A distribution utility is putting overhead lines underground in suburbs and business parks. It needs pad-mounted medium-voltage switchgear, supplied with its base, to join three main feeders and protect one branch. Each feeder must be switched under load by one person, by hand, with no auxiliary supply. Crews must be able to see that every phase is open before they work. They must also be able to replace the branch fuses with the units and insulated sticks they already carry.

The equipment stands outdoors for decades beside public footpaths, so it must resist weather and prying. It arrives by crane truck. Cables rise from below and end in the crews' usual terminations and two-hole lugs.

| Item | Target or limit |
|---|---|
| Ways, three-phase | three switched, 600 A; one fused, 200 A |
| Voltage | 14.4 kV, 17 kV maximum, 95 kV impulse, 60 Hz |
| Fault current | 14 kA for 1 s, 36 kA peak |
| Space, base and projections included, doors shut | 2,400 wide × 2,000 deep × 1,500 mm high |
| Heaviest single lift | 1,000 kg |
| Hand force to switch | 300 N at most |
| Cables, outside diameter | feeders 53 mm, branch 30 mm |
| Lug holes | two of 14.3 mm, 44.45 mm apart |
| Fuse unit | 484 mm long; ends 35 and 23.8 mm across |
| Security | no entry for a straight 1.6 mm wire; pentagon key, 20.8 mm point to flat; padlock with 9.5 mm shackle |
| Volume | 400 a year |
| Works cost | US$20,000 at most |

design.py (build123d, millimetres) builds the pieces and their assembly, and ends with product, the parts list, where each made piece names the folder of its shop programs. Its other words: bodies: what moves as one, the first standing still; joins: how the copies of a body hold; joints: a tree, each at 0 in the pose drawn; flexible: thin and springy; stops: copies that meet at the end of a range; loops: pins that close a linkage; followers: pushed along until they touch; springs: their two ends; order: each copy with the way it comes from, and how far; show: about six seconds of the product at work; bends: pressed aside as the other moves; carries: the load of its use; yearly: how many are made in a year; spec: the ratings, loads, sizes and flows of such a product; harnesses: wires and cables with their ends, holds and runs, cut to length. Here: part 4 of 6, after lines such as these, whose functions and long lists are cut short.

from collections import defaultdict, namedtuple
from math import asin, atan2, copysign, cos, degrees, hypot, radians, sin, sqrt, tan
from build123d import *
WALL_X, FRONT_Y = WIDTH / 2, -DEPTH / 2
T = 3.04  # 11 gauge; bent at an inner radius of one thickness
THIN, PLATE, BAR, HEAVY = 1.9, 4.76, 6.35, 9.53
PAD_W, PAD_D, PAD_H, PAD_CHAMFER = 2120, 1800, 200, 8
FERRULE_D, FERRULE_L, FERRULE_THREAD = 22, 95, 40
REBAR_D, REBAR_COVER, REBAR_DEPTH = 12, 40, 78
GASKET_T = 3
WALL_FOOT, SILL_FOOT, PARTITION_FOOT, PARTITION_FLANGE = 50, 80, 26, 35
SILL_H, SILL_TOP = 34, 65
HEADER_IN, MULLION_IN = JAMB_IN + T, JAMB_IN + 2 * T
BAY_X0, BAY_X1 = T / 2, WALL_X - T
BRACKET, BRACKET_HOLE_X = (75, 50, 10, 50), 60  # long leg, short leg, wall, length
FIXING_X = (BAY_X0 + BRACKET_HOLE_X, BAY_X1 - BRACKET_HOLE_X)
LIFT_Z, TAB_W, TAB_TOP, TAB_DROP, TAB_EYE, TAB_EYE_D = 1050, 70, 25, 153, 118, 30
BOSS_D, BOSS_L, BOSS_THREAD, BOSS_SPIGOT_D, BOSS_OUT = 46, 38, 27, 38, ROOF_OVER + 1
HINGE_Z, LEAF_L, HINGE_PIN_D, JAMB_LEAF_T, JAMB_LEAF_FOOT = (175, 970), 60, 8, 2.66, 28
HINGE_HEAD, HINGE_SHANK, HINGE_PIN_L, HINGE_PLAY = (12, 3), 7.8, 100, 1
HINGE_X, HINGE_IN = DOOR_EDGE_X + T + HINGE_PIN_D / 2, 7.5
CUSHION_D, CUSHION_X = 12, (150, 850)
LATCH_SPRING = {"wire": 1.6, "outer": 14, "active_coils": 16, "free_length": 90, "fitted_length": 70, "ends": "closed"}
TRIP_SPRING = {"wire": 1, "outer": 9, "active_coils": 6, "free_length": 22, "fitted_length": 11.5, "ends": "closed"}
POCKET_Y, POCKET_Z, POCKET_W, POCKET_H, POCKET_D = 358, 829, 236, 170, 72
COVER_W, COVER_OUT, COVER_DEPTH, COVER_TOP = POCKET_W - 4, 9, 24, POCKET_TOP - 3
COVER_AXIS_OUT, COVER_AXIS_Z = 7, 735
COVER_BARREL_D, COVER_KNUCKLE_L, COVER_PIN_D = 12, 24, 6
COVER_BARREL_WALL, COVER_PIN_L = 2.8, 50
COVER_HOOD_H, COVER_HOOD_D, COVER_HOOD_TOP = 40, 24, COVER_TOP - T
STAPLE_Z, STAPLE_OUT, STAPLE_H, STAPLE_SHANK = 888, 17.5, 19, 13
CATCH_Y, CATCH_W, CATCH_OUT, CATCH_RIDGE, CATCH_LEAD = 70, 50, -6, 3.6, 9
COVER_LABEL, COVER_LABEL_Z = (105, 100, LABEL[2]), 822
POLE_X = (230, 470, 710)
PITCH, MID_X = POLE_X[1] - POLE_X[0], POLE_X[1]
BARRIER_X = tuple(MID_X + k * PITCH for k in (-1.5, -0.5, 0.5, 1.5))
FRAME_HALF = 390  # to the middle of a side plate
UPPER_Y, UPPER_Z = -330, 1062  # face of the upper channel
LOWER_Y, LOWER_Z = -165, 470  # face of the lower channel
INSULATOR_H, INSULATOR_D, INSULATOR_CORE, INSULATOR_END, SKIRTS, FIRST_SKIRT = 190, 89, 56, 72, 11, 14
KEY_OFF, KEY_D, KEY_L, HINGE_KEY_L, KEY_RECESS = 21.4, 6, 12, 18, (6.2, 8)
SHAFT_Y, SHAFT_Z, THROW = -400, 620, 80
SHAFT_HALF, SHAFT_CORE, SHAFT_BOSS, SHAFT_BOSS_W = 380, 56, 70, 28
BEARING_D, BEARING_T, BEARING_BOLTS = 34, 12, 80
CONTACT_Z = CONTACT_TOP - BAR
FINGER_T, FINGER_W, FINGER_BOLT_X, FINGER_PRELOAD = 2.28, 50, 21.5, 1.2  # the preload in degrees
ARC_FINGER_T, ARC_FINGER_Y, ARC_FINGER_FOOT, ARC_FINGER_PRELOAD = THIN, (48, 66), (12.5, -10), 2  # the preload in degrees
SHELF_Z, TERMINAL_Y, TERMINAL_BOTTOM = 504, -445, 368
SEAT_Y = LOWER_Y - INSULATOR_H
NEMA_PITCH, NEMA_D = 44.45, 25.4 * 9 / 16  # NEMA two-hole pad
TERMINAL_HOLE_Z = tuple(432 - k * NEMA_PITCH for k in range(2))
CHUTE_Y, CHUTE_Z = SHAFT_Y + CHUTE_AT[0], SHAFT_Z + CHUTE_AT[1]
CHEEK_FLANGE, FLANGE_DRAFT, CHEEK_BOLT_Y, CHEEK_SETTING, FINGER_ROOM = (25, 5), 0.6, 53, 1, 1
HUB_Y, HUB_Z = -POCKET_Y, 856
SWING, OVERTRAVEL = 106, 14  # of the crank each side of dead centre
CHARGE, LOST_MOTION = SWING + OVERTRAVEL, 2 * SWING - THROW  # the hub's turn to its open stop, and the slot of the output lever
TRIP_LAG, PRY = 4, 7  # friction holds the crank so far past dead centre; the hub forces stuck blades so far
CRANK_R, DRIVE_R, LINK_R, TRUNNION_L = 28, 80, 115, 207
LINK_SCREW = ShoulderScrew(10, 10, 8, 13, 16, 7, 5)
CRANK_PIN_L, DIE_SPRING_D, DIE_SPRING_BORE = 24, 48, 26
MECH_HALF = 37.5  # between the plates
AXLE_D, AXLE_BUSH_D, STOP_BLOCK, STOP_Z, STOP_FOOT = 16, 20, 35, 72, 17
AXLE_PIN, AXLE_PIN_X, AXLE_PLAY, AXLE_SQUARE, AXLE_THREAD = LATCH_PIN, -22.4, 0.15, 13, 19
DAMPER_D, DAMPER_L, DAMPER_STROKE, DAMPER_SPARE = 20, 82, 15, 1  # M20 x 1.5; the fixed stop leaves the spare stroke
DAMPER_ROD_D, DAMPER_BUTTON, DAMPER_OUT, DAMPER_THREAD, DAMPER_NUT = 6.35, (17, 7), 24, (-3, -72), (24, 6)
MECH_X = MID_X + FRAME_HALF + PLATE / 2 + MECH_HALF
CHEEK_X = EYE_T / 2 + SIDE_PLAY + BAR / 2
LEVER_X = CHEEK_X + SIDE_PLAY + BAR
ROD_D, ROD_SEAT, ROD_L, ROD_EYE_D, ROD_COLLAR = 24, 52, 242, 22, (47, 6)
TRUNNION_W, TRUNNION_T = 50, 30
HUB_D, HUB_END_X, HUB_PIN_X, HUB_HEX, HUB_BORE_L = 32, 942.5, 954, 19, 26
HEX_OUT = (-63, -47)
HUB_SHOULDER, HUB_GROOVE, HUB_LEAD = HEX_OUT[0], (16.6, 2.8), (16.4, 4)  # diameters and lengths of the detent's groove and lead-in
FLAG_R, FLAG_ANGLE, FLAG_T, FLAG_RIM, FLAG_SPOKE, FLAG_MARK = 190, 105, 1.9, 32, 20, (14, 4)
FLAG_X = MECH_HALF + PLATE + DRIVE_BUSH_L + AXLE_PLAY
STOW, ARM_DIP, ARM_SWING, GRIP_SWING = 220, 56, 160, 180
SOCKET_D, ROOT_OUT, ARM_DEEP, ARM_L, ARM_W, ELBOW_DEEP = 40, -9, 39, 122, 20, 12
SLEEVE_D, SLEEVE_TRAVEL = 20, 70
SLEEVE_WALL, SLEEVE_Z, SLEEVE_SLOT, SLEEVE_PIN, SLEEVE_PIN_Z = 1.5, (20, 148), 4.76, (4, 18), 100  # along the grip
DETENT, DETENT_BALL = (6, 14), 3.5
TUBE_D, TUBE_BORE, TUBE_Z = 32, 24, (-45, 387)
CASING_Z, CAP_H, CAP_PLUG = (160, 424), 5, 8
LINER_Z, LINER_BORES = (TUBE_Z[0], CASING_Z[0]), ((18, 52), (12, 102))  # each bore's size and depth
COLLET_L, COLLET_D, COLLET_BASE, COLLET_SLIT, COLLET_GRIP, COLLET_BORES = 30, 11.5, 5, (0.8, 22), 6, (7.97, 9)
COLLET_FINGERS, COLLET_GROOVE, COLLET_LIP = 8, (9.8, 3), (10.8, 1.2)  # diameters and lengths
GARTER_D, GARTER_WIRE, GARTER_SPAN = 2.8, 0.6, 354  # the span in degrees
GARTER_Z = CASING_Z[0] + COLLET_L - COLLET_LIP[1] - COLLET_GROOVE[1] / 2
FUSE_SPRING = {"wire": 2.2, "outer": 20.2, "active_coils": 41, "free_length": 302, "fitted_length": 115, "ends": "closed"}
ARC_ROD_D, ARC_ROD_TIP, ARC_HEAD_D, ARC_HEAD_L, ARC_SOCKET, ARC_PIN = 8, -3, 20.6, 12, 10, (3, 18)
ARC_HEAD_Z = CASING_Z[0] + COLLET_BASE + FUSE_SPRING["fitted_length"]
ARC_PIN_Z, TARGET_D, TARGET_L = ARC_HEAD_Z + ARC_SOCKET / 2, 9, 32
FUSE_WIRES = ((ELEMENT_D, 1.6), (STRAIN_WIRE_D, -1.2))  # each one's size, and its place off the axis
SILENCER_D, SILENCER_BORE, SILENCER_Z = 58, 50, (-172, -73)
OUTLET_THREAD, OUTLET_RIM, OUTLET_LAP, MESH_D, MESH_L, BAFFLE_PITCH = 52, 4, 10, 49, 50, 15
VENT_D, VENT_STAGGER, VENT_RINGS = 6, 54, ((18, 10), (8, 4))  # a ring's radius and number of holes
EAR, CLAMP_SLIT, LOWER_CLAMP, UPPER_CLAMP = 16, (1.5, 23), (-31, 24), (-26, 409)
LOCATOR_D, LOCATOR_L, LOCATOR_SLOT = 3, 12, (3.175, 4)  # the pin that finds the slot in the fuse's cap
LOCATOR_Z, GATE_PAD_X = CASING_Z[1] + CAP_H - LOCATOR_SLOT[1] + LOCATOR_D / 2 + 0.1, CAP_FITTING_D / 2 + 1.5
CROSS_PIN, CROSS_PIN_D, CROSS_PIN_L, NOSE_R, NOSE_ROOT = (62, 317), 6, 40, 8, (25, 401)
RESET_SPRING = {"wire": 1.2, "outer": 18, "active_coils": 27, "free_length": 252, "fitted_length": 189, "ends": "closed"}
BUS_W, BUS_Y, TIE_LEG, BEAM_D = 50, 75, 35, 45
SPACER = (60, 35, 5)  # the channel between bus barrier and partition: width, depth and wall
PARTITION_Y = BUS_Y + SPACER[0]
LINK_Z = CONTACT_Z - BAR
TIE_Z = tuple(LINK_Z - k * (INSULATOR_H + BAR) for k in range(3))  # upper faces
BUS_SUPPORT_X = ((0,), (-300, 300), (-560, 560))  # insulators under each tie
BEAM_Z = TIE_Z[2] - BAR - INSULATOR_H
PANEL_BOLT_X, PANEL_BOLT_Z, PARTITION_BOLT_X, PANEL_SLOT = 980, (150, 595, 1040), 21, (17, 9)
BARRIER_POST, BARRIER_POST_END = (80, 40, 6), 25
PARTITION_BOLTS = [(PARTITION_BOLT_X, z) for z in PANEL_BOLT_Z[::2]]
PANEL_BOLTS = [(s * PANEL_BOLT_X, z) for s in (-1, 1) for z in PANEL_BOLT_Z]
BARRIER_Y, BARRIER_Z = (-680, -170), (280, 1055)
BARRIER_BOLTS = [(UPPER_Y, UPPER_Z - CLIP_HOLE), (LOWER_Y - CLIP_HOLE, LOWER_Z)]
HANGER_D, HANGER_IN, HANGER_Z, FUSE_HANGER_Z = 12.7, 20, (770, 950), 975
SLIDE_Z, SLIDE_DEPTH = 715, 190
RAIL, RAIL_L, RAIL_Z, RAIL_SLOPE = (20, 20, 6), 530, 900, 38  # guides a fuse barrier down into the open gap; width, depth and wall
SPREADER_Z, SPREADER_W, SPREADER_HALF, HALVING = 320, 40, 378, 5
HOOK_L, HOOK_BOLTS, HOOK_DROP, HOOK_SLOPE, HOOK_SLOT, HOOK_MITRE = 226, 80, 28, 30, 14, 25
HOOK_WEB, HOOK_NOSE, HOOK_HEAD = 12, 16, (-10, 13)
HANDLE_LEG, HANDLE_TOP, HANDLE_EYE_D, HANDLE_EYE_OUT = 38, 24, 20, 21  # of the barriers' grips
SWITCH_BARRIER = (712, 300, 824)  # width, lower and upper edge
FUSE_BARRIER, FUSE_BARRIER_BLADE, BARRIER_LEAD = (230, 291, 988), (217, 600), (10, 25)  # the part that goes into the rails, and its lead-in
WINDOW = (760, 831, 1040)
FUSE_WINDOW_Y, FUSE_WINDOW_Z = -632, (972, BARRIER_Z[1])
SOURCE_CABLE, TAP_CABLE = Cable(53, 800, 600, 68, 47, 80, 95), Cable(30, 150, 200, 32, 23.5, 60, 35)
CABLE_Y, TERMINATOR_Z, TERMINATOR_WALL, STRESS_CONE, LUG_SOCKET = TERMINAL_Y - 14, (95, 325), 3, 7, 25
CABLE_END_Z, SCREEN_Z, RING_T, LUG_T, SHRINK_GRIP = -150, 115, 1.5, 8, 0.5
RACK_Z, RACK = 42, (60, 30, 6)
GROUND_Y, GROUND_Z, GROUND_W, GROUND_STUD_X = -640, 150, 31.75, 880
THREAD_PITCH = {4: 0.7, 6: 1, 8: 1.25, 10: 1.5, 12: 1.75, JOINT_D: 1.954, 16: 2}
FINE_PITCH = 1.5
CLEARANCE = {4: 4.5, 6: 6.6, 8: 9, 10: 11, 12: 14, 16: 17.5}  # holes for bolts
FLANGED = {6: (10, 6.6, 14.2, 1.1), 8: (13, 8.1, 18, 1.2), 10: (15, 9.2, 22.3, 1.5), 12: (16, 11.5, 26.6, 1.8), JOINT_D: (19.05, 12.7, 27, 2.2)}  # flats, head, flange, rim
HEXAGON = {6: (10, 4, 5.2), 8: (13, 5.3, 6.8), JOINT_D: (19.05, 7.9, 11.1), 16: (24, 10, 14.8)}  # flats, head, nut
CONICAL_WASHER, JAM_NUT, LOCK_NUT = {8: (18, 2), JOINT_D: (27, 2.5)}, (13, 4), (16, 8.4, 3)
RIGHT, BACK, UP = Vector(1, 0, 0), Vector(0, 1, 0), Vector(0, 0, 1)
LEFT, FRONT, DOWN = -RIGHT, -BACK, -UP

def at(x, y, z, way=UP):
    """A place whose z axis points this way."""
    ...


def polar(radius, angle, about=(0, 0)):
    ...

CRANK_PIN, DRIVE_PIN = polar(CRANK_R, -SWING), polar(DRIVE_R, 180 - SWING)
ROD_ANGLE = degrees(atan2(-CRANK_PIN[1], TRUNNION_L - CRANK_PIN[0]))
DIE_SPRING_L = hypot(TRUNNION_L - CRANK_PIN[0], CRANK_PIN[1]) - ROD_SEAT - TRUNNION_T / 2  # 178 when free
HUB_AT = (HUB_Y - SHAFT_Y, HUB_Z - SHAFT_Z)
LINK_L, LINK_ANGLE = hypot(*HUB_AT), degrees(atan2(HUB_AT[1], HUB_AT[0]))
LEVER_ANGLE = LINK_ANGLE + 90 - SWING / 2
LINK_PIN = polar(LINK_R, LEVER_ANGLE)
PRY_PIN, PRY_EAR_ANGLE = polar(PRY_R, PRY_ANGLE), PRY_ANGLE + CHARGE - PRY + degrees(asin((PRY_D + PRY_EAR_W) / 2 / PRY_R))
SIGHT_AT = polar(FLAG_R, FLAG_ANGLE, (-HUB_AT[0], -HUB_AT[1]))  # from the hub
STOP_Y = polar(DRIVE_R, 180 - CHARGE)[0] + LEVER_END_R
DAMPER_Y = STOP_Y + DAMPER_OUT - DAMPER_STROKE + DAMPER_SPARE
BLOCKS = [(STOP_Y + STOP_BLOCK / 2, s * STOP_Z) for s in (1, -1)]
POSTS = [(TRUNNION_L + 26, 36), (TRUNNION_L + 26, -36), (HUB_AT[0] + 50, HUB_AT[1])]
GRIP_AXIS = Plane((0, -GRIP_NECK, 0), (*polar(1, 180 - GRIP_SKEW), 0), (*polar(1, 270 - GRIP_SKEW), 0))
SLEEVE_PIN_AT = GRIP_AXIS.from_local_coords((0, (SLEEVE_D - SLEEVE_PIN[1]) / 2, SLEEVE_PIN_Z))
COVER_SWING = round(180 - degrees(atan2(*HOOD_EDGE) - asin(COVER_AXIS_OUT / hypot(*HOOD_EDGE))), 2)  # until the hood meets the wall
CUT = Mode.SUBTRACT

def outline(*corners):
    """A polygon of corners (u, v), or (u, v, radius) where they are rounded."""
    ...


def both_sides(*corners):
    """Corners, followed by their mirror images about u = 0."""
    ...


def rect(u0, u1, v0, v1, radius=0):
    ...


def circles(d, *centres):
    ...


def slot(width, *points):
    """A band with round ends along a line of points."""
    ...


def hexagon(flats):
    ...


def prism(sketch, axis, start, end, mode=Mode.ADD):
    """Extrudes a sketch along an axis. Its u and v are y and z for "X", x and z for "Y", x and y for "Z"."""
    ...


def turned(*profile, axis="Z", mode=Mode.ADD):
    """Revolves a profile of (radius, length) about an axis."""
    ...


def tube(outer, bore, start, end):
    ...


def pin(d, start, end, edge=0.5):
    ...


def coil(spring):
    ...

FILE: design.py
def make_fuse_window():
    """Halved into the tap barriers, it guards the live jaws above a fuse barrier, whether that hangs or lies in its rails."""
    with BuildPart() as window:
        prism(rect(-SPREADER_HALF, SPREADER_HALF, *FUSE_WINDOW_Z, 4), "Y", -PLATE / 2, PLATE / 2)
        for x in BARRIER_X:
            prism(slot(HALVING, (x - MID_X, FUSE_WINDOW_Z[0]), (x - MID_X, sum(FUSE_WINDOW_Z) / 2)), "Y", -PLATE, PLATE, CUT)
    return window.part


def make_barrier_rail():
    """Sawn channel. In a pair of these the fuse barrier lies between the hinge and all that the bus keeps live."""
    half, depth, wall = RAIL[0] / 2, *RAIL[1:]
    with BuildPart() as rail:
        prism(rect(-half, half, 0, depth), "Z", 0, RAIL_L)
        prism(rect(wall - half, half - wall, wall, depth), "Z", 0, RAIL_L, CUT)
    return rail.part


def make_spreader():
    with BuildPart() as spreader:
        prism(rect(-SPREADER_HALF, SPREADER_HALF, 0, SPREADER_W, 4), "Z", 0, PLATE)
        for x in BARRIER_X:
            prism(slot(HALVING, (x - MID_X, SPREADER_W / 2), (x - MID_X, SPREADER_W)), "Z", 0, PLATE, CUT)
    return spreader.part


def make_hanger_rod():
    with BuildPart() as rod:
        prism(circles(HANGER_D), "X", -SPREADER_HALF, SPREADER_HALF)
    return rod.part


def hanging_panel(size, rod_z, hooks):
    """Its back lies on y = 0, against the edges of the phase barriers."""
    width, low, high = size
    with BuildPart() as panel:
        prism(rect(-width / 2, width / 2, low, high, 8), "Y", -PLATE, 0)
        prism(circles(CLEARANCE[6], *[(x + s * HOOK_BOLTS / 2, rod_z - HOOK_DROP) for x in hooks for s in (-1, 1)]), "Y", -PLATE, 0, CUT)
    return panel.part


def make_switch_barrier():
    """It hangs by one hook, with its grip over its centre of gravity."""
    low = SWITCH_BARRIER[1]
    with BuildPart() as barrier:
        add(hanging_panel(SWITCH_BARRIER, HANGER_Z[0], (0,)))
        for x in (-PITCH / 2, PITCH / 2):  # these pass the phase barriers when it is slid in
            prism(slot(8, (x, low), (x, low + BARRIER_Y[1] - BARRIER_Y[0] - SLIDE_DEPTH)), "Y", -PLATE, 0, CUT)
    return barrier.part


def make_fuse_barrier():
    """Its shoulders stop it on the rails, far enough in for the door to shut, and with its top still before the live jaw."""
    (width, low, _), (narrow, length), (side, lead) = FUSE_BARRIER, FUSE_BARRIER_BLADE, BARRIER_LEAD
    cut = [(narrow / 2 - side, low), (width, low), (width, low + length), (narrow / 2, low + length, 2.5), (narrow / 2, low + lead)]
    with BuildPart() as barrier:
        add(hanging_panel(FUSE_BARRIER, FUSE_HANGER_Z, (0,)))
        for corners in (cut, both_sides(*cut)[len(cut) :]):
            prism(outline(*corners), "Y", -PLATE, 0, CUT)
    return barrier.part


def make_window():
    return hanging_panel(WINDOW, HANGER_Z[1], (-PITCH, PITCH))


def make_barrier_hook():
    """A profile that lifts off its rod upward and outward. Its mitred ends lead it in between the phase barriers."""
    web, foot, (chin, top), seat = HOOK_WEB - HANGER_IN, -HOOK_DROP - 10, HOOK_HEAD, (0, (HANGER_D - HOOK_SLOT) / 2)
    nose = HOOK_L / 2 - (HANGER_IN + HOOK_NOSE) * tan(radians(HOOK_MITRE))
    with BuildPart() as hook:
        prism(outline((-HANGER_IN, top), (-HANGER_IN, foot), (web, foot), (web, chin), seat, (HOOK_NOSE, chin), (HOOK_NOSE, top, 10)), "X", -HOOK_L / 2, HOOK_L / 2)
        prism(slot(HOOK_SLOT, seat, polar(30, -HOOK_SLOPE, seat)), "X", -HOOK_L, HOOK_L, CUT)
        prism(outline(*both_sides((HOOK_L / 2, -HANGER_IN), (nose, HOOK_NOSE))), "Z", foot, top, Mode.INTERSECT)
        prism(circles(6, (-HOOK_BOLTS / 2, -HOOK_DROP), (HOOK_BOLTS / 2, -HOOK_DROP)), "Y", -HANGER_IN, 0, CUT)  # M6
    return hook.part


def make_barrier_grip():
    """An angle with an eye for the hookstick."""
    leg, top, half = HANDLE_LEG, HANDLE_TOP, HOOK_BOLTS / 2 + 15
    with BuildPart() as grip:
        prism(outline((0, top), (-leg, top), (-leg, top - PLATE), (-PLATE, top - PLATE), (-PLATE, top - leg), (0, top - leg)), "X", -half, half)
        prism(circles(HANDLE_EYE_D, (0, -HANDLE_EYE_OUT)), "Z", 0, top, CUT)
        prism(circles(CLEARANCE[6], (-HOOK_BOLTS / 2, 0), (HOOK_BOLTS / 2, 0)), "Y", -PLATE, 0, CUT)
    return grip.part


def make_latch_spring():
    return coil(LATCH_SPRING)


def make_trip_spring():
    return coil(TRIP_SPRING)


def make_fuse_spring():
    return coil(FUSE_SPRING)


def make_reset_spring():
    return coil(RESET_SPRING)


# ---------------------------------------------------------------- Bought parts


def shank(d, length):
    turned((0, 0), (d / 2, 0), (d / 2, 0.6 - length), (d / 2 - 0.6, -length), (0, -length))


def hex_head(flats, height):
    prism(hexagon(flats), "Z", 0, height)
    turned((flats / 2, height), (flats, height), (flats, height - flats / 2 * tan(radians(30))), mode=CUT)


def flange(d):
    flats, _, across, rim = FLANGED[d]
    turned((0, 0), (across / 2, 0), (across / 2, rim), (flats / 2 - 0.2, rim + 0.22 * (across - flats)), (0, rim + 0.22 * (across - flats)))


def make_flange_bolt(d, length):
    with BuildPart() as bolt:
        hex_head(*FLANGED[d][:2])
        flange(d)
        shank(d, length)
    return bolt.part


def make_flange_nut(d):
    with BuildPart() as nut:
        hex_head(FLANGED[d][0], d)
        flange(d)
        Hole(d / 2)
    return nut.part


def make_hex_bolt(d, length):
    with BuildPart() as bolt:
        hex_head(*HEXAGON[d][:2])
        shank(d, length)
    return bolt.part


def make_hex_nut(d, flats, height, collar=0):
    with BuildPart() as nut:
        hex_head(flats, height)
        prism(circles(flats - 1), "Z", 0, height + collar)
        Hole(d / 2)
    return nut.part


def make_joint_nut(d):
    """Its conical washer, drawn pressed flat, keeps a current joint tight as it warms and cools."""
    (flats, _, height), (across, t) = HEXAGON[d], CONICAL_WASHER[d]
    with BuildPart() as nut:
        hex_head(flats, t + height)
        prism(circles(across), "Z", 0, t)
        Hole(d / 2)
    return nut.part

def make_ball_plunger():
    """z = 0 is the hub's axis; the ball is drawn on the edges of the groove."""
    (d, length), r, flat = DETENT, DETENT_BALL / 2, HUB_HEX / 2
    nose = flat + 0.15
    with BuildPart() as plunger:
        add(pin(d, nose, nose + length))
        with Locations((0, 0, flat + sqrt(r**2 - (HUB_GROOVE[1] / 2) ** 2))):
            Sphere(r)
        prism(rect(-d, d, -0.5, 0.5), "Z", nose + length - 1.2, nose + length, CUT)
    return plunger.part


def make_pan_screw(length):
    with BuildPart() as screw:
        turned((0, 0), (4, 0), (4, 3.1, 1.7), (0, 3.1))
        shank(4, length)
        prism(slot(0.9, (-1.6, 0), (1.6, 0)), "Z", 1.2, 3.1, CUT)
        prism(slot(0.9, (0, -1.6), (0, 1.6)), "Z", 1.2, 3.1, CUT)
    return screw.part


def make_shoulder_screw(size):
    head, r, crest, pitch = size.head / 2, size.d / 2 - 0.02, size.thread / 2, THREAD_PITCH[size.thread]
    top, tip, root = size.length + size.head_h, -size.thread_l, crest - 0.7 * pitch
    stud = [(root, 0), (root, -2 * pitch), (crest, -2 * pitch), (crest, tip + 0.7), (crest - 0.7, tip), (0, tip)]
    with BuildPart() as screw:
        turned((0, top), (head - 0.6, top), (head, top - 0.6), (head, size.length), (r, size.length), (r, 0), *stud)
        prism(hexagon(size.socket), "Z", top - 0.6 * size.head_h, top, CUT)
    return screw.part


def make_roof_stud():
    with BuildPart() as stud:
        turned((0, 0), (4.5, 0), (4.5, 1), (3.6, 1), (3.6, 2), (4, 2), (4, 19.3), (3.3, 20), (0, 20))
    return stud.part


def make_spring_pin(d, length):
    with BuildPart() as part:
        add(pin(d + 0.04, -length / 2, length / 2, d / 10))
        Hole(0.3 * d)
        prism(rect(-0.06 * d, 0.06 * d, -d, 0), "Z", -length, length, CUT)
    return part.part


def make_damper():
    (start, end), r, core, bore, floor = DAMPER_THREAD, DAMPER_D / 2, DAMPER_D / 2 - FINE_PITCH, DAMPER_ROD_D / 2 + 0.1, -DAMPER_STROKE - 18
    with BuildPart() as damper:
        turned((bore, 0), (core, 0), (core, start), (r, start), (r, end), (core, end), (core, -DAMPER_L), (0, -DAMPER_L), (0, floor), (bore, floor))
        for s in (-1, 1):  # spanner flats
            prism(rect(s * (core - 1.5), s * r, -r, r), "Z", -DAMPER_L, end - 2, CUT)
    return damper.part


def make_damper_rod():
    (button, high), r = DAMPER_BUTTON, DAMPER_ROD_D / 2
    with BuildPart() as rod:
        turned((0, -2 * DAMPER_ROD_D), (r, -2 * DAMPER_ROD_D), (r, DAMPER_OUT - high), (button / 2, DAMPER_OUT - high), (button / 2, DAMPER_OUT, 2.7), (0, DAMPER_OUT))
    return rod.part


def make_garter_spring():
    """It is laid round the collet, and its ends are screwed into each other."""
    centre = ((COLLET_GROOVE[0] + GARTER_D) / 2, 0)
    with BuildPart() as spring:
        with BuildSketch(Plane.XZ):
            add(circles(GARTER_D, centre))
            add(circles(GARTER_D - 2 * GARTER_WIRE, centre), mode=CUT)
        revolve(axis=Axis.Z, revolution_arc=GARTER_SPAN)
    return spring.part


def make_die_spring():
    return tube(DIE_SPRING_D, DIE_SPRING_BORE, 0, DIE_SPRING_L)


def make_fuse_liner():
    """Pressed boric acid, which gives off steam in the arc. The wide bores quench heavy faults, the close one light faults."""
    with BuildPart() as liner:
        add(tube(TUBE_BORE - 0.1, ARC_ROD_D + 0.5, *LINER_Z))
        for bore, depth in LINER_BORES:
            prism(circles(bore), "Z", LINER_Z[0], LINER_Z[0] + depth, CUT)
    return liner.part


def make_cushion():
    with BuildPart() as cushion:
        turned((0, 0), (CUSHION_D / 2, 0), (CUSHION_D / 2 - 1, -6), (0, -6))
    return cushion.part


def make_anchor_ferrule():
    with BuildPart() as ferrule:
        turned((6, 0), (FERRULE_D / 2, 0), (FERRULE_D / 2, -FERRULE_L), (0, -FERRULE_L), (0, -FERRULE_THREAD), (6, -FERRULE_THREAD))
        prism(circles(REBAR_D, (0, -REBAR_DEPTH)), "X", -FERRULE_D, FERRULE_D, CUT)
    return ferrule.part


def make_cable_lug(cable):
    """NEMA two-hole compression lug; its palm lies on y = 0."""
    axis = (0, CABLE_Y - TERMINAL_Y)
    with BuildPart() as lug:
        prism(rect(-cable.palm / 2, cable.palm / 2, TERMINAL_BOTTOM - 14, TERMINAL_HOLE_Z[0] + 17, 6), "Y", -LUG_T, 0)
        prism(circles(cable.barrel, axis), "Z", TERMINATOR_Z[1] - LUG_SOCKET, TERMINAL_BOTTOM - 2)
        prism(circles(NEMA_D, *[(0, z) for z in TERMINAL_HOLE_Z]), "Y", -LUG_T, 0, CUT)
    return lug.part


def make_terminator(cable):
    """Skirted stress cone, shrunk onto the cable's end and the barrel of its lug."""
    (low, high), r, socket = TERMINATOR_Z, cable.d / 2, cable.barrel / 2 - SHRINK_GRIP
    body, mouth = r + TERMINATOR_WALL, high - LUG_SOCKET
    cone = [(r + 4, low), (r + STRESS_CONE, low + 10), (r + STRESS_CONE, low + 55), (body, low + 70)]
    skirts = [point for z in range(low + 90, high - 30, 30) for point in ((body, z), (r + 15, z - 4), (r + 15, z - 1), (body, z + 9))]
    with BuildPart() as part:
        turned((r, low), *cone, *skirts, (body, mouth + 2), (socket + TERMINATOR_WALL, mouth + 8), (socket + TERMINATOR_WALL, high), (socket, high), (socket, mouth), (r, mouth))
    return part.part


# ---------------------------------------------------------------- Putting it together

HERE = Location()
CABINET = Pos(0, 0, PAD_H + GASKET_T)
ENDS = {"front": CABINET, "rear": CABINET * Rot(0, 0, 180)}
BAYS = {"front right": ("front", False), "front left": ("front", True), "rear right": ("rear", True), "rear left": ("rear", False)}  # end, and whether it is left-handed
FUSE_BAY = "rear left"
SWITCH_BAYS = [bay for bay in BAYS if bay != FUSE_BAY]
JAW_SIDES = ((HERE, RIGHT), (Rot(0, 0, 180), LEFT))
# A left-handed unit takes the same pieces, turned over. Most are alike on both sides of x = 0; these about y = 0 or z = 0.
TURNED_OVER = dict.fromkeys(["Cover catch", "Contact finger", "Journal", "Insulator"], Rot(0, 0, 180))
TURNED_OVER |= dict.fromkeys(["Door leaf", "Jamb leaf", "Holder track", "Barrier post", "Frame bracket", "Ground pad", "Frame channel", "Ground bar", "Handle grip", "Stop block"], Rot(0, 180, 0))

places, bodies = defaultdict(list), defaultdict(list, frame=[])
joins, joints, stops, loops, followers, springs, bends, harnesses = [], [], [], [], [], [], [], []


class Unit:
    """Pieces that are put together in one frame of reference, with the steps of their order."""

    def __init__(self, name, frame, left_handed=False, origin=HERE, steps=None):
        self.name, self.frame, self.left_handed, self.origin, self.steps = name, frame, left_handed, origin, [] if steps is None else steps

    def within(self, origin=HERE):
        return Unit(self.name, self.frame, self.left_handed, self.origin * origin, self.steps)

    def aside(self, name, origin=HERE):
        return Unit(f"{self.name} {name}", self.frame, self.left_handed, self.origin * origin)

    def place(self, local, piece=None):
        local = self.origin * local
        if self.left_handed:
            plane = Plane(local)
            origin, x, z = (Vector(-v.X, v.Y, v.Z) for v in (plane.origin, -plane.x_dir, plane.z_dir))
            local = Plane(origin, x, z).location * TURNED_OVER.get(piece, HERE)
        return self.frame * local

    def point(self, *xyz):
        return [round(v, 4) for v in self.place(Pos(*xyz)).position]

    def way(self, vector):
        return [round(v, 5) for v in self.place(Pos(vector)).position - self.place(HERE).position]

    def step(self, names, *path):
        moves = [self.way(move) for move in path]
        self.steps.append({"put": names, "path": moves} if moves and self.steps else {"put": names})

    def put(self, piece, where, *path, body=None, **joined):
        """Puts one copy or a list of them. The path leads from its place outward; a number is a move along its own axis."""
        spots, names = where if isinstance(where, list) else [where], []
        for spot in spots:
            places[piece].append(self.place(spot, piece))
            names.append(f"{piece}-{len(places[piece])}")
        self.step(names, *[move if isinstance(move, Vector) else Plane(spots[0]).z_dir * move for move in path])
        if body:
            bodies[body] += names
        for how, others in joined.items():
            joins.extend([name, other, how] for name in names for other in ([others] if isinstance(others, str) else others))
        return names if isinstance(where, list) else names[0]

    def cast(self, piece, where, inserts, *path, reach=400):
        """Puts a casting with the inserts that it was cast round."""
        mould = self.aside(f"{piece.lower()} {len(places[piece]) + 1}", where)
        name = mould.put(piece, HERE)
        for insert, spots in inserts.items():
            mould.put(insert, spots, reach, overmould=name)  # resin or concrete is poured round them
        self.take(mould, *path)

    def take(self, unit, *path):
        self.steps.append({"group": unit.name, "steps": unit.steps})
        self.step([f"@{unit.name}"], *path)

    def joint(self, name, kind, on, spot, axis, span=None, **more):
        axis = self.way(-axis if self.left_handed and kind == "hinge" else axis)
        joints.append({"name": name, "type": kind, "on": on, "moves": name, "at": self.point(*spot), "axis": axis, **({"range": [0, span]} if span else {}), **more})

    def loop(self, first, second, spot, axis, **more):
        loops.append({"between": [first, second], "at": self.point(*spot), "axis": self.way(axis), **more})

    def spring(self, copy, first, start, second, end):
        springs.append({"copy": copy, "from": [first, self.point(*start)], "to": [second, self.point(*end)]})


def stop(joint, value, *between):
    stops.append({"joint": joint, "at": value, "between": list(between)})


def bay_of(unit, bay):
    end, left_handed = BAYS[bay]
    return Unit(bay, ENDS[end], left_handed, steps=unit.steps)


def door_plane(unit, end, left_handed=False):
    return Unit(end, ENDS[end], left_handed, Pos(0, FRONT_Y, 0), unit.steps)


def pocket_plane(unit, bay):
    x, y, _ = bay_of(unit, bay).point(WALL_X, HUB_Y, 0)
    return Unit(bay, CABINET * Pos(x, y, 0) * Rot(0, 0, 180 * (x < 0)), steps=unit.steps)


def cable_of(bay):
    return TAP_CABLE if bay == FUSE_BAY else SOURCE_CABLE


def rack_face(bay):
    return Pos(0, CABLE_Y + cable_of(bay).d / 2, RACK_Z)


def weld_shell(shell):
    """Welds the shell, and gives the copies that later steps are fixed to."""
    fixed = {"right": shell.put("Right wall", Pos(WALL_X, 0, 0))}
    for end in ENDS:
        fixed[end, "sill"] = door_plane(shell, end).put("Sill", HERE, DOWN * 80, weld=fixed["right"])
    reaching = [fixed[end, "sill"] for end in ENDS] + [shell.put("Bus beam", Pos(0, 0, BEAM_Z), LEFT * 80, UP * 900, weld=fixed["right"])]
    for end in ENDS:
        face, sill = door_plane(shell, end), fixed[end, "sill"]
        mullion = fixed[end, "mullion"] = face.put("Mullion", Pos(0, MULLION_IN, 0), UP * 100, weld=sill)
        rack = bay_of(shell, f"{end} right").put("Cable rack", rack_face(f"{end} right") * Rot(0, 90, 0), LEFT * 80, DOWN * 100, weld=fixed["right"])
        from_under_rack = [RIGHT * PARTITION_FOOT * 1.1] * (end == "rear")
        partition = fixed[end, "partition"] = face.put("Partition", Pos(0, -FRONT_Y, 0), *from_under_rack, UP * 1150, weld=[mullion, sill, rack])
        reaching.append(bay_of(shell, f"{end} left").put("Cable rack", rack_face(f"{end} left") * Rot(0, 90, 0), RIGHT * 100, weld=partition))
    fixed["left"] = shell.put("Left wall", Rot(0, 0, 180) * Pos(WALL_X, 0, 0), LEFT * 80, weld=reaching)
    walls = [fixed["right"], fixed["left"]]
    for wall, way in zip(walls, (RIGHT, LEFT)):
        shell.put("Lifting boss", at(way.X * (WALL_X + BOSS_OUT), 0, LIFT_Z, way), -40, UP * 100, weld=wall)
    for end in ENDS:
        fixed[end, "header"] = door_plane(shell, end).put("Header", HERE, UP * 80, weld=[*walls, fixed[end, "mullion"]])
    for bay, (end, left_handed) in BAYS.items():
        inside, face = bay_of(shell, bay), door_plane(shell, end, left_handed)
        wall, partition = fixed[bay.split()[1]], fixed[end, "partition"]
        inside.put("Barrier post", Pos(BAY_X1, -BUS_Y - BARRIER_POST[2], PANEL_BOLT_Z[1]) * Rot(0, 180, 0), LEFT * 40, UP * 1050, weld=wall)
        for x, turn, holder, way in ((BAY_X0, Rot(180, 0, 0), partition, RIGHT), (BAY_X1, Rot(0, 0, 180), wall, LEFT)):
            out = (way * 100, FRONT * 700)
            inside.put("Frame bracket", [Pos(x, LOWER_Y + PLATE, LOWER_Z) * turn * Pos(0, -BRACKET[2], 0), Pos(x, UPPER_Y, UPPER_Z) * Rot(90, 0, 0) * turn], *out, weld=holder)
            inside.put("Ground pad", Pos(x, GROUND_Y, GROUND_Z) * Rot(180, 0, 0) * turn, *out, weld=holder)
        fixed[bay, "track"] = face.put("Holder track", Pos(0, 0, SILL_TOP - PLATE / 2), UP * 20, FRONT * 100, weld=fixed[end, "sill"])
        face.put("Jamb leaf", [Pos(HINGE_X, HINGE_IN, z) for z in (HINGE_Z[0] - LEAF_L / 2, HINGE_Z[1] + LEAF_L / 2 + HINGE_PLAY)], FRONT * 40, weld=wall)
        if bay != FUSE_BAY:
            side = pocket_plane(shell, bay)
            box = side.aside("pocket")
            pocket = fixed[bay, "pocket"] = box.put("Left pocket" if left_handed else "Pocket", HERE)
            box.put("Staple", Pos(0, 0, STAPLE_Z), RIGHT * 80, weld=pocket)
            fixed[bay, "catch"] = box.put("Cover catch", Pos(0, CATCH_Y, COVER_TOP - T), RIGHT * 100, weld=pocket)  # spot welds
            side.take(box, LEFT * 120, UP * 400)
            joins.append([pocket, wall, "weld"])
            fixed[bay, "knuckles"] = side.put("Cover knuckle", [Pos(COVER_AXIS_OUT, s * (COVER_W - COVER_KNUCKLE_L) / 2, COVER_AXIS_Z) * Rot(90, 0, 0) for s in (-1, 1)], RIGHT * 40, weld=wall)
    for end, wall in zip(ENDS, walls):
        face = door_plane(shell, end)
        face.put("Sill gasket", HERE, DOWN * 20, glue=fixed[end, "sill"])
        face.put("Wall gasket", Pos(WALL_X, -FRONT_Y, 0), DOWN * 20, glue=wall)
    return fixed


def fit_insulator(unit, spot, *path):
    unit.cast("Insulator", spot, {"Insert": [HERE, at(0, 0, INSULATOR_H, DOWN)]}, *path)


def bolt_joint(unit, spots, grip, *out):
    """Bolts a current joint, 68 N m."""
    unit.put("Joint bolt", spots, 40, *out)
    unit.put("Joint nut", [spot * at(0, 0, -grip, DOWN) for spot in spots], 25, *out)


def fit_bus(gear):
    for end in ENDS:
        side = Unit(end, ENDS[end], steps=gear.steps)
        panel = side.aside("bus barrier")
        board = panel.put("Bus barrier", Pos(0, -BUS_Y, 0))
        panel.put("Partition spacer", Pos(0, -BUS_Y - SPACER[0] / 2, 0) * Rot(0, 0, -90), FRONT * 50, glue=board)
        side.take(panel, BACK * 20, UP * 1150)
        side.put("Bolt M6x12", [at(x, PLATE - BUS_Y, z, BACK) for x, z in PANEL_BOLTS], 20, UP * 1000)
        side.put("Bolt M6x16", [at(x, SPACER[2] - PARTITION_Y, z, BACK) for x, z in PARTITION_BOLTS], 20, RIGHT * 50, UP * 1000)
        side.put("Nut M6", [at(x, -T - PARTITION_Y, z, FRONT) for x, z in PARTITION_BOLTS], 30, UP * 1000)
    bus = gear.aside("bus")
    bus.put("Inner tie", Pos(0, 0, LINK_Z))
    for tie, z, supports in zip(("Middle tie", "Outer tie", None), TIE_Z, BUS_SUPPORT_X):
        for x in supports:
            fit_insulator(bus, at(x, 0, z - BAR, DOWN), DOWN * 40)
        bus.put("Bolt M10x25", [at(x, 0, z) for x in supports], 30, FRONT * 80)
        if tie:
            bus.put(tie, Pos(0, 0, LINK_Z), FRONT * 100)
            bus.put("Bolt M10x25", [at(x, 0, z - INSULATOR_H - 2 * BAR, DOWN) for x in supports], 30)
    gear.take(bus, UP * 900)
    gear.put("Bolt M10x20", [at(x, 0, BEAM_Z - PLATE, DOWN) for x in BUS_SUPPORT_X[2]], 300)
    crossings = [s * x for x in POLE_X for s in (-1, 1)]
    gear.put("Bus link", [Pos(x, 0, LINK_Z) for x in crossings], FRONT * 1050)
    bolt_joint(gear, [at(x, 0, LINK_Z - BAR, DOWN) for x in crossings], 2 * BAR, FRONT * 50, RIGHT * 50, UP * 350)


def weld_frame(frame, driven):
    """Gives the outer side plate and, of a switch, its stop blocks."""
    lower = frame.put("Frame channel", Pos(0, LOWER_Y, LOWER_Z))
    plates = [frame.put(piece, Pos(MID_X + s * FRAME_HALF, 0, 0), FRONT * 300, weld=lower) for s, piece in ((-1, "Frame plate"), (1, "Mechanism plate" if driven else "Frame plate"))]
    upper = frame.put("Frame channel", Pos(0, UPPER_Y, UPPER_Z) * Rot(90, 0, 0), UP * 50, weld=plates)
    clips = [x + (PLATE + HEAVY) / 2 * (1 if x > MID_X else -1) for x in BARRIER_X]
    frame.put("Barrier clip", [Pos(x, UPPER_Y, UPPER_Z) for x in clips], FRONT * 150, weld=upper)
    frame.put("Barrier clip", [Pos(x, LOWER_Y, LOWER_Z) * Rot(-90, 0, 0) for x in clips], FRONT * 300, weld=lower)
    if driven:
        frame.put("Stop post", [at(MECH_X, SHAFT_Y + y, SHAFT_Z + z, RIGHT) for y, z in POSTS], 150, weld=plates[1])
        plates += frame.put("Stop block", [Pos(MECH_X, SHAFT_Y + y, SHAFT_Z + z) for y, z in BLOCKS], RIGHT * 150, weld=plates[1])
    keys = (-KEY_OFF,) if driven else (-KEY_OFF, KEY_OFF)  # a pair aims a fuse
    frame.put("Key pin", [at(x + off, LOWER_Y + PLATE - KEY_L / 2, LOWER_Z, BACK) for x in POLE_X for off in keys], 60, press=lower)
    for x in POLE_X:
        fit_insulator(frame, at(x, UPPER_Y, UPPER_Z, DOWN), FRONT * 200)
        fit_insulator(frame, Plane((x, LOWER_Y, LOWER_Z), LEFT, FRONT).location, FRONT * 300)
    frame.put("Bolt M10x20", [at(x, UPPER_Y, UPPER_Z + PLATE) for x in POLE_X], 60)
    frame.put("Bolt M10x20", [at(x, LOWER_Y + PLATE, LOWER_Z, BACK) for x in POLE_X], 60)
    return plates[1:]


def bolt_frame(bay, frame):
    bay.take(frame, FRONT * 200, DOWN * 50, FRONT * 500)
    bay.put("Bolt M10x20", [at(x, UPPER_Y, UPPER_Z + PLATE) for x in FIXING_X], 80)
    bay.put("Bolt M10x20", at(FIXING_X[0], LOWER_Y, LOWER_Z, FRONT), 650)  # the fourth bolt goes in with the earth strap


def bolt_fingers(unit, seat, stack):
    """Bolts the fingers on both sides of a jaw, whose feet are so thick."""
    for turn, way in JAW_SIDES:
        unit.put("Bolt M8x25", seat * turn * Pos(FINGER_BOLT_X, 0, stack), 27, FRONT * 200)
        unit.put("Finger nut", seat * turn * at(FINGER_BOLT_X, 0, -BAR, DOWN), 18, way * 50, FRONT * 200)


def fit_jaw(unit, seat, arcing=False):
    """Each finger is set against a gauge in place of the blade before its bolt is tightened."""
    fingers = [unit.put("Contact finger", seat * turn, way * 10, FRONT * 200) for turn, way in JAW_SIDES]
    if arcing:
        for piece, way in zip(("Arcing finger", "Left arcing finger"), (LEFT, RIGHT) if unit.left_handed else (RIGHT, LEFT)):
            unit.put(piece, seat * Pos(0, 0, FINGER_T), way * 50)
    bolt_fingers(unit, seat, FINGER_T + ARC_FINGER_T * arcing)
    return fingers


def fit_terminal(pole):
    """A pin keys the terminal in the insulator's recess."""
    keyed = pole.aside(f"switch terminal {len(places['Switch terminal']) + 1}")
    terminal = keyed.put("Switch terminal", HERE)
    keyed.put("Key pin", at(-KEY_OFF, SEAT_Y - BAR + KEY_L / 2, LOWER_Z, BACK), 20, press=terminal)
    pole.take(keyed, FRONT * 200)


def bolt_barriers(unit, xs, drop=20):
    for x in xs:
        way = RIGHT if x < MID_X else LEFT
        for (y, z), rise in zip(BARRIER_BOLTS, (-drop, 70)):
            unit.put("Bolt M8x16", at(x + way.X * PLATE / 2, y, z, way), 18, UP * rise, FRONT * 650)


def cast_switch_shaft(mould, body):
    """The tips are brazed into the blades first. Gives each blade with its tip, and the driven journal."""
    shaft, blades = mould.put("Switch shaft", HERE, body=body), []
    for x in POLE_X:
        tipped = mould.aside(f"blade {x}", Pos(x - MID_X, 0, 0))
        blade = tipped.put("Blade", HERE, body=body, overmould=shaft)  # the resin is poured round it
        blades.append((blade, tipped.put("Arcing tip", HERE, RIGHT * 20, body=body, solder=blade)))  # silver-brazed by induction
        mould.take(tipped, UP * 400)
    journals = mould.put("Journal", [Rot(0, 0, turn) * Pos(SHAFT_HALF, 0, 0) for turn in (180, 0)], 400, body=body, overmould=shaft)
    return blades, journals[-1]


def fit_compressor(upper):
    """The cheeks are glued round the wiper, against the gas pressure, and pushed up over the arcing fingers. Gives the wiper."""
    chute, sides = upper.aside("compressor", Pos(0, CHUTE_Y, CHUTE_Z)), (LEFT, RIGHT) if upper.left_handed else (RIGHT, LEFT)
    cheek = chute.put("Arc cheek", HERE)
    wiper = chute.put("Arc wiper", HERE, sides[1] * 60, glue=cheek)
    chute.put("Left arc cheek", HERE, sides[1] * 60, glue=[cheek, wiper])
    upper.take(chute, DOWN * 80)
    for way in sides:
        upper.put("Bolt M6x12", at(way.X * FINGER_BOLT_X, CHUTE_Y + CHEEK_BOLT_Y, CONTACT_Z - CHEEK_FLANGE[1], DOWN), 20, way * 50)  # with thread locker
    return wiper


def build_poles(switch):
    """Gives a finger of a hinge jaw with the blade that it grips, and the driven journal."""
    for x in POLE_X:
        pole = switch.within(Pos(x, 0, 0))
        fit_terminal(pole)
        pole.put("Bolt M10x25", at(0, SEAT_Y - BAR, LOWER_Z, FRONT), 30, DOWN * 130)
        pole.put("Ground stud", at(0, TERMINAL_Y, LOWER_Z, FRONT), 120)
        pole.put("Nut M10", at(0, TERMINAL_Y + BAR, LOWER_Z, BACK), 20, DOWN * 130)
    rotor = switch.aside("rotor")
    blades, journal = cast_switch_shaft(rotor.within(Pos(MID_X, SHAFT_Y, SHAFT_Z)), f"{switch.name} blades")
    for x, way in zip(BARRIER_X[::3], (LEFT, RIGHT)):
        rotor.put("End barrier", Pos(x, 0, 0), way * 100)
    switch.take(rotor, FRONT * 400)
    bolt_barriers(switch, BARRIER_X[::3])
    for way in (LEFT, RIGHT):
        seat = Pos(MID_X + way.X * (FRAME_HALF + PLATE / 2), SHAFT_Y, SHAFT_Z) * Plane((0, 0, 0), BACK, way).location
        switch.put("Shaft bearing", seat, 150)
        switch.put("Bolt M8x16", [seat * at(0, s * BEARING_BOLTS / 2, -PLATE, DOWN) for s in (-1, 1)], 16.5, FRONT * 350)  # with thread locker
    for x, (blade, tip) in zip(POLE_X, blades):
        pole = switch.within(Pos(x, 0, 0))
        hinge = fit_jaw(pole, Pos(0, SHAFT_Y, SHELF_Z))
        upper = pole.aside(f"upper contact {x}")
        upper.put("Switch pad", Pos(0, 0, CONTACT_Z))
        fit_jaw(upper, Pos(0, SHAFT_Y, CONTACT_Z) * Rot(180, 0, 0), arcing=True)
        wiper = fit_compressor(upper)
        bends.extend([[wiper, blade], [wiper, tip]])
        pole.take(upper, FRONT * 400)
        pole.put("Bolt M10x25", at(0, UPPER_Y, CONTACT_Z, DOWN), 80, BACK * 250)  # tightened with the chute centred on its blade; the two bus bolts then lock it
    return [hinge[-1], blade], journal


def fit_damper(gear, side, z, pressed):
    """Screws a shock absorber into its stop block, with its rod pressed in so far, and gives the rod and its joint."""
    damper, name = gear.aside(f"{side} absorber", at(-LEVER_X, DAMPER_Y, z, FRONT)), f"{gear.name} {side} damper"
    case, rod = damper.put("Damper", HERE), damper.put("Damper rod", Pos(0, 0, -pressed), body=name)
    gear.step([case, rod], BACK * 62, UP * copysign(45, z), RIGHT * 150)
    gear.put("Damper nut", at(-LEVER_X, STOP_Y + STOP_BLOCK, z, BACK), DAMPER_L, RIGHT * 150)
    damper.joint(name, "slide", "frame", (0, 0, 0), UP, range=[pressed - DAMPER_STROKE + DAMPER_SPARE, pressed])
    return rod, name


def build_mechanism(switch, plate, blocks, jaw, journal, ready):
    """Hub, link and driver turn the crank over dead centre; the spring then throws crank, output lever and shaft."""
    hub, link, sector, crank, rod, pivot, blades = (f"{switch.name} {part}" for part in ("hub", "link", "driver", "crank", "spring rod", "trunnion", "blades"))
    gear = switch.within(Pos(MECH_X, SHAFT_Y, SHAFT_Z))
    link_x, upper_pin = LEVER_X + BAR / 2, polar(LINK_R, LEVER_ANGLE, HUB_AT)
    along_rod = Pos(0, *CRANK_PIN) * Rot(ROD_ANGLE - 90, 0, 0)
    gear.put("Drive bush", at(-MECH_HALF, *HUB_AT, RIGHT), 150, press=plate)
    dampers = [fit_damper(gear, "closing", STOP_Z, DAMPER_STROKE - DAMPER_SPARE), fit_damper(gear, "opening", -STOP_Z, 0)]
    output = gear.put("Output lever", Pos(-LEVER_X, 0, 0), RIGHT * 150, body=blades)
    toggle = gear.aside("toggle")
    cheek = toggle.put("Crank cheek", Pos(-CHEEK_X, 0, 0), body=crank)
    seats = {"Crank pin": at(-CRANK_PIN_L / 2, *CRANK_PIN, RIGHT), "Drive pin": at(0, *DRIVE_PIN, RIGHT)}
    pins = [toggle.put(piece, seat, 60, body=crank, press=cheek) for piece, seat in seats.items()]
    toggle.put("Spring rod", along_rod, RIGHT * 60, body=rod)
    for held, way in ((cheek, LEFT), (toggle.put("Crank cheek", Pos(CHEEK_X, 0, 0), RIGHT * 60, body=crank, press=pins), RIGHT)):
        toggle.put("Axle bush", at(way.X * CHEEK_X, 0, 0, way), 30, body=crank, press=held)
    spring = toggle.put("Die spring", along_rod * Pos(0, 0, ROD_SEAT), 180)
    toggle.put("Trunnion", along_rod * Pos(0, 0, ROD_SEAT + DIE_SPRING_L + TRUNNION_T / 2), 60, body=pivot)
    gear.take(toggle, RIGHT * 150)
    drive = gear.aside("drive")
    spindle = drive.put("Drive shaft", Pos(0, *HUB_AT) * Rot(STOW - 90, 0, 0) * Plane.YZ.location, body=hub)
    drive.put("Hub lever", Pos(LEVER_X, *HUB_AT), RIGHT * 80, body=hub, weld=spindle)
    gear.take(drive, RIGHT * 150)
    bushed = gear.aside("bushed driver", Pos(LEVER_X, 0, 0))
    driver = bushed.put("Driver", HERE, body=sector)
    bushed.put("Pry pin", at(-LEVER_X, *PRY_PIN, RIGHT), -30, body=sector, weld=driver)
    bushed.put("Axle bush", at(0, 0, 0, RIGHT), 30, body=sector, press=driver)
    gear.take(bushed, RIGHT * 150)
    gear.put("Link", Pos(link_x + LINK_SCREW.length / 2, *LINK_PIN) * Rot(LINK_ANGLE, 0, 0), RIGHT * 150, body=link)
    for body, spot in ((sector, LINK_PIN), (hub, upper_pin)):
        gear.put("Shoulder screw", at(link_x, *spot, RIGHT), 150, body=body)
        gear.put("Jam nut", at(link_x - BAR, *spot, LEFT), 12, FRONT * 100, body=body)
    axle = gear.put("Axle", Plane.YZ.location, 150, body=blades)
    gear.put("Spring pin 4x24", at(AXLE_PIN_X, 0, 0, FRONT), 200, body=blades, press=[journal, axle])
    cover = gear.aside("outer plate")
    outer = cover.put("Outer plate", Pos(MECH_HALF + PLATE / 2, 0, 0))
    cover.put("Drive bush", at(MECH_HALF + PLATE, 0, 0, RIGHT), 80, press=outer)
    cover.put("Drive bush", at(MECH_HALF, *HUB_AT, LEFT), 80, press=outer)
    gear.take(cover, RIGHT * 150)
    gear.put("Bolt M8x16", [at(MECH_HALF + PLATE, *spot, RIGHT) for spot in BLOCKS + POSTS], 100)  # with thread locker
    gear.put("Position flag", Pos(FLAG_X + FLAG_T / 2, 0, 0), RIGHT * 100, body=blades)
    gear.put("Bolt M8x16", at(FLAG_X + FLAG_T, 0, 0, RIGHT), 100, body=blades)  # with thread locker
    gear.joint(hub, "hinge", "frame", (0, *HUB_AT), RIGHT, range=[-OVERTRAVEL, CHARGE], after={**ready, crank: LOST_MOTION + PRY + 1 - CHARGE}, holds_by="hand")
    gear.joint(link, "hinge", hub, (link_x, *upper_pin), RIGHT)
    gear.joint(sector, "hinge", "frame", (LEVER_X, 0, 0), RIGHT)
    gear.loop(link, sector, (link_x, *LINK_PIN), RIGHT)
    gear.joint(crank, "hinge", sector, (0, 0, 0), RIGHT, SWING, after={**ready, hub: SWING})
    gear.joint(rod, "hinge", crank, (0, *CRANK_PIN), RIGHT)
    gear.joint(pivot, "slide", rod, (0, TRUNNION_L, 0), Vector(0, *polar(1, ROD_ANGLE)))
    gear.loop(pivot, "frame", (0, TRUNNION_L, 0), RIGHT)
    gear.spring(spring, rod, (0, *polar(ROD_SEAT, ROD_ANGLE, CRANK_PIN)), pivot, (0, *polar(ROD_SEAT + DIE_SPRING_L, ROD_ANGLE, CRANK_PIN)))
    gear.joint(blades, "hinge", "frame", (-LEVER_X, 0, 0), RIGHT, THROW, holds_by=jaw)
    followers.append({"joint": blades, "between": [output, pins[1]], "pushed": True})
    followers.extend({"joint": name, "between": [button, output], "toward": 1} for button, name in dampers)
    stop(hub, -OVERTRAVEL, driver, blocks[0])
    stop(hub, CHARGE, driver, blocks[1])
    return spindle


def fit_switch(gear, name, fixed):
    bay = bay_of(gear, name)
    switch = bay.aside("switch")
    hub, cover, arm, grip, reach = (f"{name} {part}" for part in ("switch hub", "cover", "handle", "grip", "sleeve"))
    plate, *blocks = weld_frame(switch, driven=True)
    jaw, journal = build_poles(switch)
    unfolded = {cover: COVER_SWING, arm: ARM_SWING, grip: GRIP_SWING}
    spindle = build_mechanism(switch, plate, blocks, jaw, journal, {**unfolded, reach: SLEEVE_TRAVEL})
    bolt_frame(bay, switch)  # set in its slots by a depth gauge from the pocket's floor to the end of the drive shaft

    pocket = bay.within(Pos(WALL_X, HUB_Y, HUB_Z) * Rot(STOW - 90, 0, 0) * Plane.YZ.location)
    bay.put("Sight glass", at(WALL_X - POCKET_D + T, HUB_Y + SIGHT_AT[0], HUB_Z + SIGHT_AT[1], RIGHT), 100, glue=fixed[name, "pocket"])
    coupling = pocket.put("Hub", HERE, 150, body=hub)
    pocket.put("Spring pin 8x32", at(0, 0, HUB_PIN_X - WALL_X, RIGHT), 400, body=hub, press=[coupling, spindle])
    bay.put("Position plate", Plane((WALL_X - POCKET_D + T, HUB_Y, HUB_Z), UP, RIGHT).location, 12, DOWN * 5, 12, DOWN * 10, 80, glue=fixed[name, "pocket"])
    handle = pocket.aside("handle")
    root, elbow = (0, 0, ROOT_OUT), (0, ARM_L, ROOT_OUT - ELBOW_DEEP)
    socket = handle.put("Handle socket", HERE, body=hub)
    lever = handle.put("Handle arm", Pos(*root), BACK * 50, body=arm)
    handle.put("Spring pin 6x40", at(*root, RIGHT), 50, body=hub, press=socket)
    end = handle.aside("end", Pos(*elbow))
    bar = end.put("Handle grip", HERE, body=grip)
    slider = end.put("Handle sleeve", GRIP_AXIS.location, SLEEVE_Z[1], body=reach)
    peg = end.put("Spring pin 4x18", Pos(SLEEVE_PIN_AT), -30, body=grip, press=bar)
    handle.take(end, UP * 50)
    handle.put("Spring pin 5x24", at(*elbow, RIGHT), 50, body=grip, press=bar)
    pocket.take(handle, UP * 100)
    pocket.put("Ball plunger", at(0, 0, sum(HEX_OUT) / 2, FRONT), 14, UP * 100, body=hub)
    pocket.joint(arm, "hinge", hub, root, RIGHT, ARM_SWING, after={cover: COVER_SWING}, holds_by="hand")
    pocket.joint(grip, "hinge", arm, elbow, LEFT, GRIP_SWING, after={cover: COVER_SWING, arm: 90}, holds_by="hand")
    end.joint(reach, "slide", grip, SLEEVE_PIN_AT, GRIP_AXIS.z_dir, SLEEVE_TRAVEL, after=unfolded, holds_by="hand")
    stop(reach, 0, slider, peg)
    stop(reach, SLEEVE_TRAVEL, slider, peg)
    stop(arm, ARM_SWING, lever, socket)
    stop(grip, GRIP_SWING, bar, lever)

    side = pocket_plane(gear, name)
    lid, axis = side.aside("cover"), (COVER_AXIS_OUT, 0, COVER_AXIS_Z)
    sheet = lid.put("Cover", HERE, body=cover)
    hood = lid.put("Cover hood", Pos(COVER_OUT, 0, COVER_HOOD_TOP), RIGHT * 30, body=cover, weld=sheet)
    lid.put("Cover barrel", at(*axis, BACK), DOWN * 30, body=cover, weld=sheet)
    lid.put("Cover label", Pos(COVER_OUT - T, 0, COVER_LABEL_Z) * Rot(0, 0, -90), LEFT * 40, body=cover, glue=sheet)
    side.take(lid, RIGHT * 60)
    for knuckle, way in zip(fixed[name, "knuckles"], (FRONT, BACK)):
        side.put("Cover pin", at(*axis, way) * Pos(0, 0, COVER_W / 2 - COVER_PIN_L), COVER_PIN_L + 5, RIGHT * 50, press=knuckle)
    side.joint(cover, "hinge", "frame", axis, BACK, COVER_SWING, holds_by=[fixed[name, "catch"], sheet])
    bends.append([fixed[name, "catch"], sheet])
    stop(cover, COVER_SWING, hood, fixed[name.split()[1]])


def clamp_fitting(fuse, piece, path, bolt, held):
    fitting = fuse.put(piece, HERE, path, body=fuse.name, clamp=held)
    for part, way in (("Bolt M6x25", RIGHT), ("Nut M6", LEFT)):
        fuse.put(part, at(way.X * EAR / 2, *bolt, way), 40, body=fuse.name)
    return fitting


def build_silencer(can, body):
    floor, out = SILENCER_Z[0] + OUTLET_LAP, DOWN * 90
    neck = can.put("Silencer neck", HERE, body=body)
    silencer = can.put("Silencer", HERE, out, body=body, solder=neck)  # silver-brazed by torch
    for k in (1, 0):
        can.put("Baffle", Pos(0, 0, floor + MESH_L + k * BAFFLE_PITCH) * Rot(0, 0, k * VENT_STAGGER), out, body=body, solder=silencer)  # silver-brazed by torch
    can.put("Mesh pad", Pos(0, 0, floor), out, body=body)
    can.put("Silencer cap", Pos(0, 0, SILENCER_Z[0]), out, body=body)

def build_fuse(fuse):
    """The fuse unit and its end fittings; gives the fittings and the cross pin."""
    body = fuse.name
    ferrule, seat = fuse.put("Fuse ferrule", HERE, body=body), CASING_Z[0] + COLLET_BASE
    wires = [fuse.put(piece, Pos(0, y, 0), -80, body=body, solder=ferrule) for piece, (_, y) in zip(("Fuse element", "Strain wire"), FUSE_WIRES)]  # silver-brazed at both ends
    rod = fuse.put("Arcing rod", HERE, 60, body=body, solder=wires)
    liner = fuse.put("Fuse liner", HERE, 340, body=body)
    collet = fuse.put("Contact collet", HERE, 135, body=body, press=rod)
    fuse.put("Garter spring", Pos(0, 0, GARTER_Z), 110, body=body, snap=collet)
    spring = fuse.put("Fuse spring", Pos(0, 0, seat), 130, body=body)
    head = fuse.put("Rod head", HERE, 30, body=body)
    fuse.put("Spring pin 3x18", at(0, 0, ARC_PIN_Z, RIGHT), 30, body=body, press=[head, rod])  # while a press holds the head down on the spring
    fuse.spring(spring, body, (0, 0, seat), body, (0, 0, ARC_HEAD_Z))
    casing = fuse.put("Spring casing", HERE, 170, body=body, crimp=collet)  # rolled onto collet and cap
    fuse.put("Fuse cap", HERE, 30, body=body, crimp=casing)
    fuse.put("Fuse tube", HERE, 490, body=body, crimp=ferrule, glue=[liner, casing])
    lower = clamp_fitting(fuse, "Lower fitting", -100, LOWER_CLAMP, ferrule)
    can = fuse.aside("silencer")
    build_silencer(can, body)
    fuse.take(can, DOWN * 20)
    upper = clamp_fitting(fuse, "Upper fitting", 130, UPPER_CLAMP, casing)
    fuse.put("Locating pin", at(GATE_PAD_X - LOCATOR_L / 2, 0, LOCATOR_Z, RIGHT), 50, body=body, press=upper)
    return lower, upper, fuse.put("Cross pin", at(-CROSS_PIN_L / 2, *CROSS_PIN, RIGHT), 50, body=body, press=upper)
